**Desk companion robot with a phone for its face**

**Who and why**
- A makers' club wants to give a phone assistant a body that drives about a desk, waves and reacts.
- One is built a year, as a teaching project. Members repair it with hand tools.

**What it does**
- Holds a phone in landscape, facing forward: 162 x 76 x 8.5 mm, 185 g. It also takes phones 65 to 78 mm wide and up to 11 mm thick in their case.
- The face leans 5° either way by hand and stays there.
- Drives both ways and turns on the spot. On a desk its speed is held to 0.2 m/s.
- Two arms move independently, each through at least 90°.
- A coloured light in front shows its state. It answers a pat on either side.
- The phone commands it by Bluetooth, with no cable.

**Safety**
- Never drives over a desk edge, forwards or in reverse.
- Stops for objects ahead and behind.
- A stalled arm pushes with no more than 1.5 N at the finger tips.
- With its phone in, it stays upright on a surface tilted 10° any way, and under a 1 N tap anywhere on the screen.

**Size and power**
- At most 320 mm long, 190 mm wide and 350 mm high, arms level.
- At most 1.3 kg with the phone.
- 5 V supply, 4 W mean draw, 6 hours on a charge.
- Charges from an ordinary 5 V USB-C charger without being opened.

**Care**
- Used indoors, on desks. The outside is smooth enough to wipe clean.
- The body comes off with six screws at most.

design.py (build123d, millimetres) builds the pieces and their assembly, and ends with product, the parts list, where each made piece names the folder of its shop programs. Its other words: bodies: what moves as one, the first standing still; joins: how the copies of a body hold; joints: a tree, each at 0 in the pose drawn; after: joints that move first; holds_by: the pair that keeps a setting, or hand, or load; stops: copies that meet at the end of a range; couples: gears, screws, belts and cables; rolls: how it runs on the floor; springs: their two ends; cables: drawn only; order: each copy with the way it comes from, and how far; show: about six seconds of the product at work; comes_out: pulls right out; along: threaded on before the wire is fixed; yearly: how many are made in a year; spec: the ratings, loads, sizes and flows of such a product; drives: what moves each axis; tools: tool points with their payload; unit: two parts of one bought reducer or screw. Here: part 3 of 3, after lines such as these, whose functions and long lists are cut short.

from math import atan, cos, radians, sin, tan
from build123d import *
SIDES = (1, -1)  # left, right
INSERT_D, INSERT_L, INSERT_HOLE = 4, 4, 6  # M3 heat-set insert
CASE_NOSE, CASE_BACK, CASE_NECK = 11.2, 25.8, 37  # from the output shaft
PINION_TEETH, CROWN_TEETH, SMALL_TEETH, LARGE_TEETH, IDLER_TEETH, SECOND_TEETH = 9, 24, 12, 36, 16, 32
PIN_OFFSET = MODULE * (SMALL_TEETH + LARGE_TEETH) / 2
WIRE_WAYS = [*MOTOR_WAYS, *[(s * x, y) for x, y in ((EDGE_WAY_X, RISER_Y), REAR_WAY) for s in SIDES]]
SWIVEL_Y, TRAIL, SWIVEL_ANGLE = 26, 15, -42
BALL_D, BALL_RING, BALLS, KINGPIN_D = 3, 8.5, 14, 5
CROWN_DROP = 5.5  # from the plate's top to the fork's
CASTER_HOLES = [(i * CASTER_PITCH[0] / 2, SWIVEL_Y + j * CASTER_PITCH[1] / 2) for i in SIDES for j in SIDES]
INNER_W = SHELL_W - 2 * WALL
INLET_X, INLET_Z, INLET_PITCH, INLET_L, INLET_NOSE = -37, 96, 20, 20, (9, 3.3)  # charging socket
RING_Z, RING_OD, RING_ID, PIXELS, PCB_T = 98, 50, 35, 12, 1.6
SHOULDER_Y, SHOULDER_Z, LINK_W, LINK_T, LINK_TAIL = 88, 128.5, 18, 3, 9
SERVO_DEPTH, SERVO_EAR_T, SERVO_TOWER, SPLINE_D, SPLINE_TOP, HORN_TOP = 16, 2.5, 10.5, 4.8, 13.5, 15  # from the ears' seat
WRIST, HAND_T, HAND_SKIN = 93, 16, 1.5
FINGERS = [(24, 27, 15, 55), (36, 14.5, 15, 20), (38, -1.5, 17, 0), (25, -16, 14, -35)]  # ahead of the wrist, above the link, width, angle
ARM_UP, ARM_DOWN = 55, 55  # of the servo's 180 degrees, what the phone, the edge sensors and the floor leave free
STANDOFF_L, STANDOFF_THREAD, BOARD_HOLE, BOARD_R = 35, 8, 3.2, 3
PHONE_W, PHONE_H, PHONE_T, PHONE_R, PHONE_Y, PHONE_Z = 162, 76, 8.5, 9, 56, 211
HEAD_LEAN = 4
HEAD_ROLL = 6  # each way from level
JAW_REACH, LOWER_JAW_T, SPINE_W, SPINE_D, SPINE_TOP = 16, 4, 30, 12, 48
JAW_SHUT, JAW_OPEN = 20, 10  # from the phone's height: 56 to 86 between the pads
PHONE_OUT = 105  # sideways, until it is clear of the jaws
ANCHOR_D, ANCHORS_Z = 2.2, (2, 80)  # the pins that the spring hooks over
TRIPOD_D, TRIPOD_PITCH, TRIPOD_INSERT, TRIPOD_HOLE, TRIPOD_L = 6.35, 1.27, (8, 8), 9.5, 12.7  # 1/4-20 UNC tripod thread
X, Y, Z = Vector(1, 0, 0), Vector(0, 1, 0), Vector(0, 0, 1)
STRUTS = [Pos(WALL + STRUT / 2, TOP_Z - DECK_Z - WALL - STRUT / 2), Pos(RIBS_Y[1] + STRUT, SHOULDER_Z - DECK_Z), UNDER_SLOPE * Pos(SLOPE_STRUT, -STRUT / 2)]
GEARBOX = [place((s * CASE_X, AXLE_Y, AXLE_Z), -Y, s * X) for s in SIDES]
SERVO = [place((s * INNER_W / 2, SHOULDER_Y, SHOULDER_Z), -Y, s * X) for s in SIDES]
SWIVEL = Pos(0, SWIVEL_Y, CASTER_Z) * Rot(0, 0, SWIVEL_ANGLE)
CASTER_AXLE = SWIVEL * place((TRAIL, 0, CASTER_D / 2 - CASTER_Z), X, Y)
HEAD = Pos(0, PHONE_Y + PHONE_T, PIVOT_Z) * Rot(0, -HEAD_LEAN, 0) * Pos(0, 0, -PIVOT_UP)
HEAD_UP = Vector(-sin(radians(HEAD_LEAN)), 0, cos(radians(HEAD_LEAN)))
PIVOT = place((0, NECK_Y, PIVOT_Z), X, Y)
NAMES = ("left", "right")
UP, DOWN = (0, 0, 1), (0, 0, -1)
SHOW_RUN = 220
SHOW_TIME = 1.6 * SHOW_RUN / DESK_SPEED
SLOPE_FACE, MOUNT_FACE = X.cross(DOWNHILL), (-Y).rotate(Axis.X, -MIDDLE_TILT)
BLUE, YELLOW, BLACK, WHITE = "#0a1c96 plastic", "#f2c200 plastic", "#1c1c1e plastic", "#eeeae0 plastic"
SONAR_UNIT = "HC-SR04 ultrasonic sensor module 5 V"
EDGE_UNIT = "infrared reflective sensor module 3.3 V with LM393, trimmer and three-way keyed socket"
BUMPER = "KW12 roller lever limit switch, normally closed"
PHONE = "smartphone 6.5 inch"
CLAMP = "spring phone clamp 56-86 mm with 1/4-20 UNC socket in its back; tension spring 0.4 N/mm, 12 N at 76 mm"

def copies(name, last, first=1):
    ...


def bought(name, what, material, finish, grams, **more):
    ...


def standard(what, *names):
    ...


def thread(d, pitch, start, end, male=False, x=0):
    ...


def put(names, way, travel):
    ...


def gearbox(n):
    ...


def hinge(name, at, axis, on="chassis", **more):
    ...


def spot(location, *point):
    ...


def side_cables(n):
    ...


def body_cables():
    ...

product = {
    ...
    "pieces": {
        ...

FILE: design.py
        **bought("Servo horn", "single-arm servo horn for a 4.8 mm spline", "PA6", WHITE, 0.25),
        **bought("Ultrasonic sensor", SONAR_UNIT, "FR4", "#1d4fa0 plastic", 4.5),
        **bought("Sonar can", SONAR_UNIT, "aluminium", "aluminium", 1.2),
        **bought("Transducer", SONAR_UNIT, "PA6", "#15150f plastic", 0.8),
        **bought("Edge sensor", EDGE_UNIT, "FR4", "#20242c plastic", 2.5),
        **bought("Side edge sensor", EDGE_UNIT, "FR4", "#20242c plastic", 2.5),
        **bought("Sensor socket", EDGE_UNIT, "PA6", "#d8281e plastic", 0.3),
        **bought("Roller switch", BUMPER, "PBT-GF30", BLACK, 1.8),
        **bought("Roller lever", BUMPER, "stainless steel 304", "blackened steel", 0.5),
        **bought("Touch sensor", "TTP223 capacitive touch sensor module 3.3 V", "FR4", "#b01818 plastic", 0.7),
        **bought("Controller", "ESP32 DevKit V1 radio module 3.3 V on pin sockets", "FR4", BLACK, 11),
        **bought("Motor driver", "TB6612FNG dual motor driver module 1.2 A, 3.2 A peak, on pin sockets", "FR4", "#b01818 plastic", 3),
        **bought("Power bank", "power bank battery 37 Wh, output 5 V 3 A, lithium cells with protection board and thermistor", "PC-ABS", "#34363a plastic", 205),
        **bought("USB plug", "USB-A plug of the power lead 5 V 3 A", "PVC", BLACK, 4),
        **bought("Charge plug", "angled USB-C plug of the panel-mount charging lead 5 V 3 A", "PVC", BLACK, 3),
        **bought("Charge socket", "USB-C socket of the panel-mount charging lead 5 V 3 A, two M3 nuts", "PVC", BLACK, 5,
                 threads=[thread(3, 0.5, 0, -INSERT_HOLE, x=s * INLET_PITCH / 2) for s in SIDES]),
        **bought("Phone", PHONE, "aluminium", "#3a302c paint", 162),
        **bought("Screen", PHONE, "glass", "#070b0a plastic", 23),
        **bought("Standoff", "nylon hexagon standoff M3 x 35, female both ends", "PA6", BLACK, 0.9,
                 threads=[thread(3, 0.5, 0, STANDOFF_THREAD), thread(3, 0.5, STANDOFF_L, STANDOFF_L - STANDOFF_THREAD)]),
        **bought("Thumb screw", "thumb screw 1/4-20 UNC x 1/2 with plastic knob", "steel", BLACK, 6, threads=[thread(TRIPOD_D, TRIPOD_PITCH, 0, -TRIPOD_L, male=True)]),
        **bought("Tripod insert", CLAMP, "brass", "brass", 1.1, threads=[thread(TRIPOD_D, TRIPOD_PITCH, 0, -TRIPOD_INSERT[1])]),
        **standard("SWITCH rocker", "Rocker switch"),
        **standard("ISO7045 M3x6", "Inlet screw", "Mount screw"),
        **standard("ISO7045 M3x8", "Block screw", "Mount bolt", "Cradle screw", "Board screw", "Foot screw", "Bracket screw"),
        **standard("ISO7045 M3x10", "Sensor screw", "Standoff screw"),
        **standard("ISO7045 M3x18", "Caster bolt"),
        **standard("ISO7045 M3x30", "Motor bolt"),
        **standard("ISO7045 M2x6", "Horn screw"),
        **standard("TAPPING 1.7x4.5", "Link screw"),
        **standard("TAPPING 1.7x6.5", "Sonar screw", "Servo screw"),
        **standard("TAPPING 2.2x9.5", "Post screw"),
        **standard("TAPPING 2.2x13", "Switch screw"),
        **standard("ISO10511 M3", "Motor nut", "Sensor nut"),
        **standard("ISO4032 M3", "Caster nut"),
        **standard("ISO7089 M3", "Caster washer"),
        **standard("DIN137 M3", "Caster spring washer"),
        **standard("INSERT M3x4", "Block insert", "Cradle insert", "Foot insert", "Roof insert", "Mount insert"),
        **standard("NYLON M6", "Thrust washer"),
    },
    "bodies": {
        "chassis": ["Chassis plate-1"],
        **{f"{side} {body}": [f"{part}-{n}" for part in parts] for n, side in enumerate(NAMES, 1) for body, parts in (
            ("wheel", ("Output gear", "Rim", "Tyre")), ("second gear", ("Second gear",)), ("idler", ("Idler gear",)), ("crown gear", ("Crown gear",)), ("rotor", ("Motor rotor",)))},
        **{f"{side} arm": [f"Servo output-{n}", f"Servo horn-{n}", f"Horn screw-{n}", f"Arm link-{n}", *copies("Link screw", 2 * n, 2 * n - 1), f"{side.title()} hand-1"]
           for n, side in enumerate(NAMES, 1)},
        "caster swivel": ["Caster fork-1"],
        "caster wheel": ["Caster wheel-1"],
        "head": ["Clamp body-1", "Tripod insert-1", "Thumb screw-1", "Thrust washer-1", "Friction washer-1", "Jaw pad-1", "Clamp spring-1"],
        "phone": ["Phone-1", "Screen-1"],
        "jaw": ["Clamp jaw-1", "Jaw pad-2", *copies("Guide rod", 2)],
    },
    "joins": [
        *[[f"Block insert-{k + 1}", f"Sensor block-{k // 2 + 1}", "press"] for k in range(8)],
        *[[f"Cradle insert-{k}", "Front cradle-1" if k < 3 else "Rear cradle-1", "press"] for k in range(1, 5)],
        *[[f"Foot insert-{k}", "Left frame-1" if k < 3 else "Right frame-1", "press"] for k in range(1, 5)],
        *[[insert, "Roof stiffener-1", "press"] for insert in copies("Roof insert", 4)],
        *[[insert, "Sensor mount-1", "press"] for insert in copies("Mount insert", 2)],
        *[[grommet, "Chassis plate-1", "press"] for grommet in copies("Wire grommet", len(WIRE_WAYS))],
        # The hard plastics are bonded with an acrylic adhesive; film, foam, rubber and boards take contact adhesive. The touch foils are self-adhesive tape.
        *[[part, "Front panel-1", "glue"] for part in ("Roof-1", "Window-1", "Ring cup-1", "Sensor hood-1", "Sonar holder-1", "Cross strut-1")],
        *[[part, "Roof-1", "glue"] for part in ("Roof stiffener-1", "Sonar holder-2", "Cross strut-1", "Cross strut-3")],
        *[[part, f"{side.title()} frame-1", "glue"] for n, side in enumerate(NAMES, 1) for part in (
            f"Side panel-{n}", "Front panel-1", "Roof-1", "Roof stiffener-1", "Ring cup-1", *copies("Cross strut", len(STRUTS)))],
        ["Light ring-1", "Ring cup-1", "glue"], ["Wire sling-1", "Chassis plate-1", "glue"], ["Bank pad-1", "Rear cradle-1", "glue"], ["Friction washer-1", "Clamp body-1", "glue"],
        ["Rocker switch-1", "Roof-1", "snap"], ["USB plug-1", "Power bank-1", "press"], ["Charge plug-1", "Power bank-1", "press"],
        # Only the modules' pin sockets are soldered; the modules pull out of them
        ["Controller-1", "Carrier board-1", "solder"], ["Motor driver-1", "Carrier board-1", "solder"],
        *[join for n, side in enumerate(NAMES, 1) for join in (
            [f"Rim-{n}", f"Output gear-{n}", "press"], [f"{side.title()} hand-1", f"Arm link-{n}", "glue"],
            [f"Touch foil-{n}", f"Side panel-{n}", "glue"], [f"Touch sensor-{n}", f"Touch foil-{n}", "glue"], [f"Buffer-{n}", f"Switch post-{n}", "glue"])],
    ],
    "joints": [
        *[joint for s, side, box, servo in zip(SIDES, NAMES, GEARBOX, SERVO) for joint in (
            hinge(f"{side} wheel", box.position, X), hinge(f"{side} second gear", spot(box, PIN_OFFSET, 0, 0), X), hinge(f"{side} idler", box.position, X),
            hinge(f"{side} crown gear", spot(box, PIN_OFFSET, 0, 0), X), hinge(f"{side} rotor", spot(box, CASE_BACK, 0, 0), -s * Y),
            hinge(f"{side} arm", spot(servo, 0, 0, SERVO_TOWER), -X, range=[-ARM_DOWN, ARM_UP]))],
        hinge("caster swivel", spot(SWIVEL, 0, 0, -CROWN_DROP), Z),
        hinge("caster wheel", CASTER_AXLE.position, Y.rotate(Axis.Z, SWIVEL_ANGLE), on="caster swivel"),
        hinge("head", PIVOT.position, Y, range=[HEAD_LEAN - HEAD_ROLL, HEAD_LEAN + HEAD_ROLL], holds_by=["Friction washer-1", "Head bracket-1"]),
        {"name": "jaw", "type": "slide", "on": "head", "moves": "jaw", "at": spot(HEAD, 0, SPINE_D / 2, SPINE_TOP), "axis": HEAD_UP, "range": [-JAW_SHUT, JAW_OPEN], "after": {"phone": PHONE_OUT}},
        {"name": "phone", "type": "slide", "on": "head", "moves": "phone", "at": spot(HEAD, 0, -PHONE_T / 2, 0), "axis": HEAD_UP.cross(Y), "range": [0, PHONE_OUT],
         "after": {"jaw": JAW_OPEN}, "comes_out": True, "holds_by": ["Jaw pad-2", "Phone-1"]},
    ],
    "stops": [{"joint": "jaw", "at": JAW_OPEN, "between": ["Guide rod-1", "Clamp body-1"]}, {"joint": "jaw", "at": -JAW_SHUT, "between": ["Clamp jaw-1", "Clamp body-1"]}],
    "springs": [{"copy": "Clamp spring-1", "from": ["head", spot(HEAD, 0, SPINE_D / 2, ANCHORS_Z[0] + ANCHOR_D / 2)], "to": ["jaw", spot(HEAD, 0, SPINE_D / 2, ANCHORS_Z[1] - ANCHOR_D / 2)]}],
    "couples": [{"follows": f"{side} {follower}", "drive": f"{side} {driver}", "ratio": ratio, "between": [f"{a}-{n}", f"{b}-{n}"], "unit": True}
                for n, side in enumerate(NAMES, 1) for follower, driver, ratio, a, b in (
                    ("second gear", "wheel", -LARGE_TEETH / SMALL_TEETH, "Second gear", "Output gear"),
                    ("idler", "second gear", -SECOND_TEETH / IDLER_TEETH, "Idler gear", "Second gear"),
                    ("crown gear", "idler", -LARGE_TEETH / SMALL_TEETH, "Crown gear", "Idler gear"),
                    ("rotor", "crown gear", CROWN_TEETH / PINION_TEETH, "Motor rotor", "Crown gear"))],
    # The wheels' speed is the motors' own, unloaded; on a desk the controller holds them to DESK_SPEED, which the edge sensors' lead of 55 allows.
    # Just after reversing it holds them to half of that, until the caster has swung round, as the middle sensor then leads by only 28.
    "drives": [drive for n, side in enumerate(NAMES, 1) for drive in (
        {"joint": f"{side} wheel", "by": [f"Motor can-{n}", f"Motor rotor-{n}"], "rated": 0.03, "peak": 0.07, "speed": 1020},
        {"joint": f"{side} arm", "by": [f"Servo-{n}", f"Servo output-{n}"], "rated": 0.05, "peak": 0.16, "speed": 500})],
    "tools": [{"on": f"{side.title()} hand-1", "at": [s * (INNER_W / 2 + HORN_TOP), SHOULDER_Y - WRIST - FINGERS[2][0], SHOULDER_Z], "payload_kg": 0} for s, side in zip(SIDES, NAMES)],
    "rolls": {"along": [0, -1, 0], "wheels": [["left wheel", "Tyre-1"], ["right wheel", "Tyre-2"], ["caster wheel", "Caster wheel-1"]]},
    # Supply: power bank 5 V 3 A -> USB-A plug -> power board: rocker switch, 3 A resettable fuse, shunt of the INA219 monitor; then two rails.
    #   The bank stays in the robot: it is charged at the USB-C socket in the back wall, by a panel-mount lead.
    # 5 V logic rail, 0.4 A, ahead of the limiter and by the link ribbon: the 3.3 V regulator and both sonars (four-wire leads; pins 26/34 and 32/35).
    # 5 V drive rail, with 1470 uF, behind a TPS2557 that limits it to 2.35 A (2.1 to 2.6), so that the bank never gives over 3 A. It bears both wheels
    #   stalled (1.8 A) or both arms (1.3 A); if all four start or stall at once, or the wheels reverse at speed, it alone sags, and the logic runs on.
    #   Servos: each by its three-wire lead; pulses from pins 14 and 13 by the link ribbon.
    #   Ring, 0.3 A as dimmed: three wires; data from pin 33 by the link ribbon and a level shifter.
    #   TB6612FNG, by a red and black pair; it feeds each wheel motor (0.2 A, 0.9 A stalled) by another. No brakes or encoders.
    # 3.3 V from the carrier's regulator, 0.35 A: controller, five edge sensors (the front three on pin 27, the rear two on 4), two touch pads (36 and 39), driver logic.
    #   Each edge signal has a pull-up on the carrier: a broken core or a plug that is off reads as a drop.
    # Stop: the rocker switch cuts everything. Both roller switches in series feed the driver's standby input through an AND-OR gate, and pin 15:
    #   either one, or a broken wire, cuts the drives unless both wheels are set to brake or to go forward, away from the bump.
    # The shell's leads have 150 to spare, so that it stands beside the chassis while they are unplugged or the middle edge sensor is trimmed; drawn taut
    "cables": [*side_cables(0), *side_cables(1), *body_cables()],
    "order": [
        {"put": ["Chassis plate-1"]},
        put(copies("Standoff", 8), UP, 10), put(copies("Standoff screw", 8), DOWN, 12),
        {"group": "middle sensor", "steps": [
            {"put": ["Sensor mount-1"]}, put("Mount insert-1", MOUNT_FACE, 8), put("Mount insert-2", DOWN, 8),
            put(["Edge sensor-3", "Sensor socket-5"], MOUNT_FACE, 8), put("Mount screw-1", MOUNT_FACE, 10)]},
        put("@middle sensor", -Y, 30), put("Mount bolt-1", DOWN, 12),
        put(copies("Caster spacer", 4), DOWN, 10),
        put(["Caster plate-1", "Caster fork-1", "Caster wheel-1", *copies("Caster ball", BALLS)], DOWN, 20),
        *[step for k, (x, _) in enumerate(CASTER_HOLES, 1) for step in (
            put(f"Caster spring washer-{k}", (X * x).normalized(), 10), put(f"Caster nut-{k}", (X * x).normalized(), 10), put(f"Caster washer-{k}", UP, 8), put(f"Caster bolt-{k}", UP, 22))],
        *[step for k, (sensor, out) in enumerate(zip(copies("Side edge sensor", 2) + copies("Edge sensor", 2), (X, -X, X, -X)), 1) for step in (
            {"group": f"edge sensor {k}", "steps": [
                {"put": [f"Sensor block-{k}"]}, put(copies("Block insert", 2 * k, 2 * k - 1), UP, 8), put(f"Sensor nut-{k}", UP, 14),
                put([sensor, f"Sensor socket-{k}"], out, 8), put(f"Sensor screw-{k}", out, 14)]},
            put(f"@edge sensor {k}", DOWN, 20))],
        put(copies("Block screw", 8), UP, 12),
        put(copies("Motor bracket", 4), UP, 32),

        *[step for n, s in enumerate(SIDES, 1) for step in (
            put(gearbox(n), DOWN, 30), put(copies("Motor bolt", 2 * n, 2 * n - 1), s * X, 34), put(copies("Motor nut", 2 * n, 2 * n - 1), -s * X, 6),
            put(f"Switch post-{n}", DOWN, 10), put(copies("Post screw", 2 * n, 2 * n - 1), UP, 12), put(f"Buffer-{n}", Y, 8),
            put([f"Roller switch-{n}", f"Roller lever-{n}"], DOWN, 10), put(copies("Switch screw", 2 * n, 2 * n - 1), DOWN, 16))],
        # The underside leads and their grommets go in before the bank, whose front cradle stands on three of the grommets.
        put("Wire sling-1", DOWN, 10), put(copies("Wire grommet", len(WIRE_WAYS)), UP, 6),
        {"group": "bank", "steps": [
            {"put": ["Power bank-1"]},
            {"group": "front cradle", "steps": [{"put": ["Front cradle-1"]}, put(copies("Cradle insert", 2), DOWN, 8)]}, put("@front cradle", -Y, 15),
            {"group": "rear cradle", "steps": [{"put": ["Rear cradle-1"]}, put(copies("Cradle insert", 4, 3), DOWN, 8), put("Bank pad-1", -Y, 15)]}, put("@rear cradle", Y, 15),
            put(["USB plug-1", "Charge plug-1"], -Y, 15)]},
        put("@bank", UP, 45), put(copies("Cradle screw", 4), DOWN, 12),
        {"group": "carrier", "steps": [{"put": ["Carrier board-1"]}, put(["Controller-1", "Motor driver-1"], UP, 10)]},
        put("@carrier", UP, 10), put("Power board-1", UP, 10), put(copies("Board screw", 8), UP, 12),
        {"group": "front", "steps": [
            {"put": ["Front panel-1"]}, put(["Window-1", "Sonar holder-1"], Y, 10),
            {"group": "light", "steps": [{"put": ["Ring cup-1"]}, put(["Light ring-1", *copies("Ring pixel", PIXELS)], -Y, 10)]}, put("@light", Y, 10),
            put(["Ultrasonic sensor-1", *copies("Sonar can", 2), *copies("Transducer", 2)], Y, 16), put(copies("Sonar screw", 2), Y, 10), put("Sensor hood-1", -Y, 10)]},
        {"group": "roof", "steps": [
            {"put": ["Roof-1"]}, put("Sonar holder-2", -Y, 10),
            put(["Ultrasonic sensor-2", *copies("Sonar can", 4, 3), *copies("Transducer", 4, 3)], -Y, 16), put(copies("Sonar screw", 4, 3), -Y, 10),
            put("Rocker switch-1", Y, 22), put("Charge socket-1", -Y, 10), put(copies("Inlet screw", 2), Y, 10)]},
        {"group": "shell", "steps": [
            {"put": ["Right frame-1"]},
            {"group": "stiffener", "steps": [{"put": ["Roof stiffener-1"]}, put(copies("Roof insert", 4), SLOPE_FACE, 8)]}, put("@stiffener", X, 10),
            put(copies("Cross strut", len(STRUTS)), X, 10), put("Left frame-1", X, 15), put(copies("Foot insert", 4), DOWN, 8),
            put("@roof", SLOPE_FACE, 40), put("@front", -Y, 25),
            *[step for n, s in enumerate(SIDES, 1) for step in (
                {"group": f"side {n}", "steps": [{"put": [f"Side panel-{n}"]}, put(f"Touch foil-{n}", -s * X, 10), put(f"Touch sensor-{n}", -s * X, 10)]}, put(f"@side {n}", s * X, 15),
                put([f"Servo-{n}", f"Servo output-{n}"], s * X, 20), put(copies("Servo screw", 2 * n, 2 * n - 1), s * X, 10))]]},
        put("@shell", UP, 90), put(copies("Foot screw", 4), DOWN, 12),
        *[step for n, (s, side) in enumerate(zip(SIDES, NAMES), 1) for step in (
            put([f"Rim-{n}", f"Tyre-{n}"], s * X, 15),
            {"group": f"{side} arm", "steps": [
                {"put": [f"Arm link-{n}"]}, put(f"Servo horn-{n}", -s * X, 8), put(copies("Link screw", 2 * n, 2 * n - 1), -s * X, 8), put(f"{side.title()} hand-1", -Y, 15)]},
            put(f"@{side} arm", s * X, 10), put(f"Horn screw-{n}", s * X, 12))],
        put("Head bracket-1", UP, 10), put(copies("Bracket screw", 4), SLOPE_FACE, 12),
        {"group": "clamp", "steps": [
            {"put": ["Clamp body-1", "Clamp jaw-1", "Clamp spring-1", "Tripod insert-1", *copies("Guide rod", 2), *copies("Jaw pad", 2)]}, put("Friction washer-1", Y, 8)]},
        put("@clamp", -Y, 15), put("Thrust washer-1", Y, 8), put("Thumb screw-1", Y, 14),
        put(["Phone-1", "Screen-1"], HEAD_UP.cross(Y), PHONE_OUT),
    ],
    "show": [
        {"move": {"caster swivel": 90 - SWIVEL_ANGLE}, "seconds": 0.6},
        {"move": {"roll": SHOW_RUN, "left arm": 25, "right arm": -25}, "seconds": SHOW_TIME},
        {"light": True, "seconds": 0.4},
        {"move": {"left arm": -45, "right arm": 50}, "seconds": 0.8},
        {"move": {"left arm": 50, "right arm": -45}, "seconds": 0.8},
        {"move": {"caster swivel": -90 - SWIVEL_ANGLE, "left arm": 40, "right arm": 40}, "seconds": 0.7},
        {"move": {"roll": 0, "left arm": 0, "right arm": 0}, "seconds": SHOW_TIME},
    ],
    "spec": {"grams": 1050, "size": [None, None, 308], "volts": 5, "watts": 4, "run_hours": 6,
             "loads": [*({"joint": f"{side} {joint}", "newton_metres": stall} for side in NAMES for joint, stall in (("wheel", 0.07), ("arm", 0.16)))]},
}
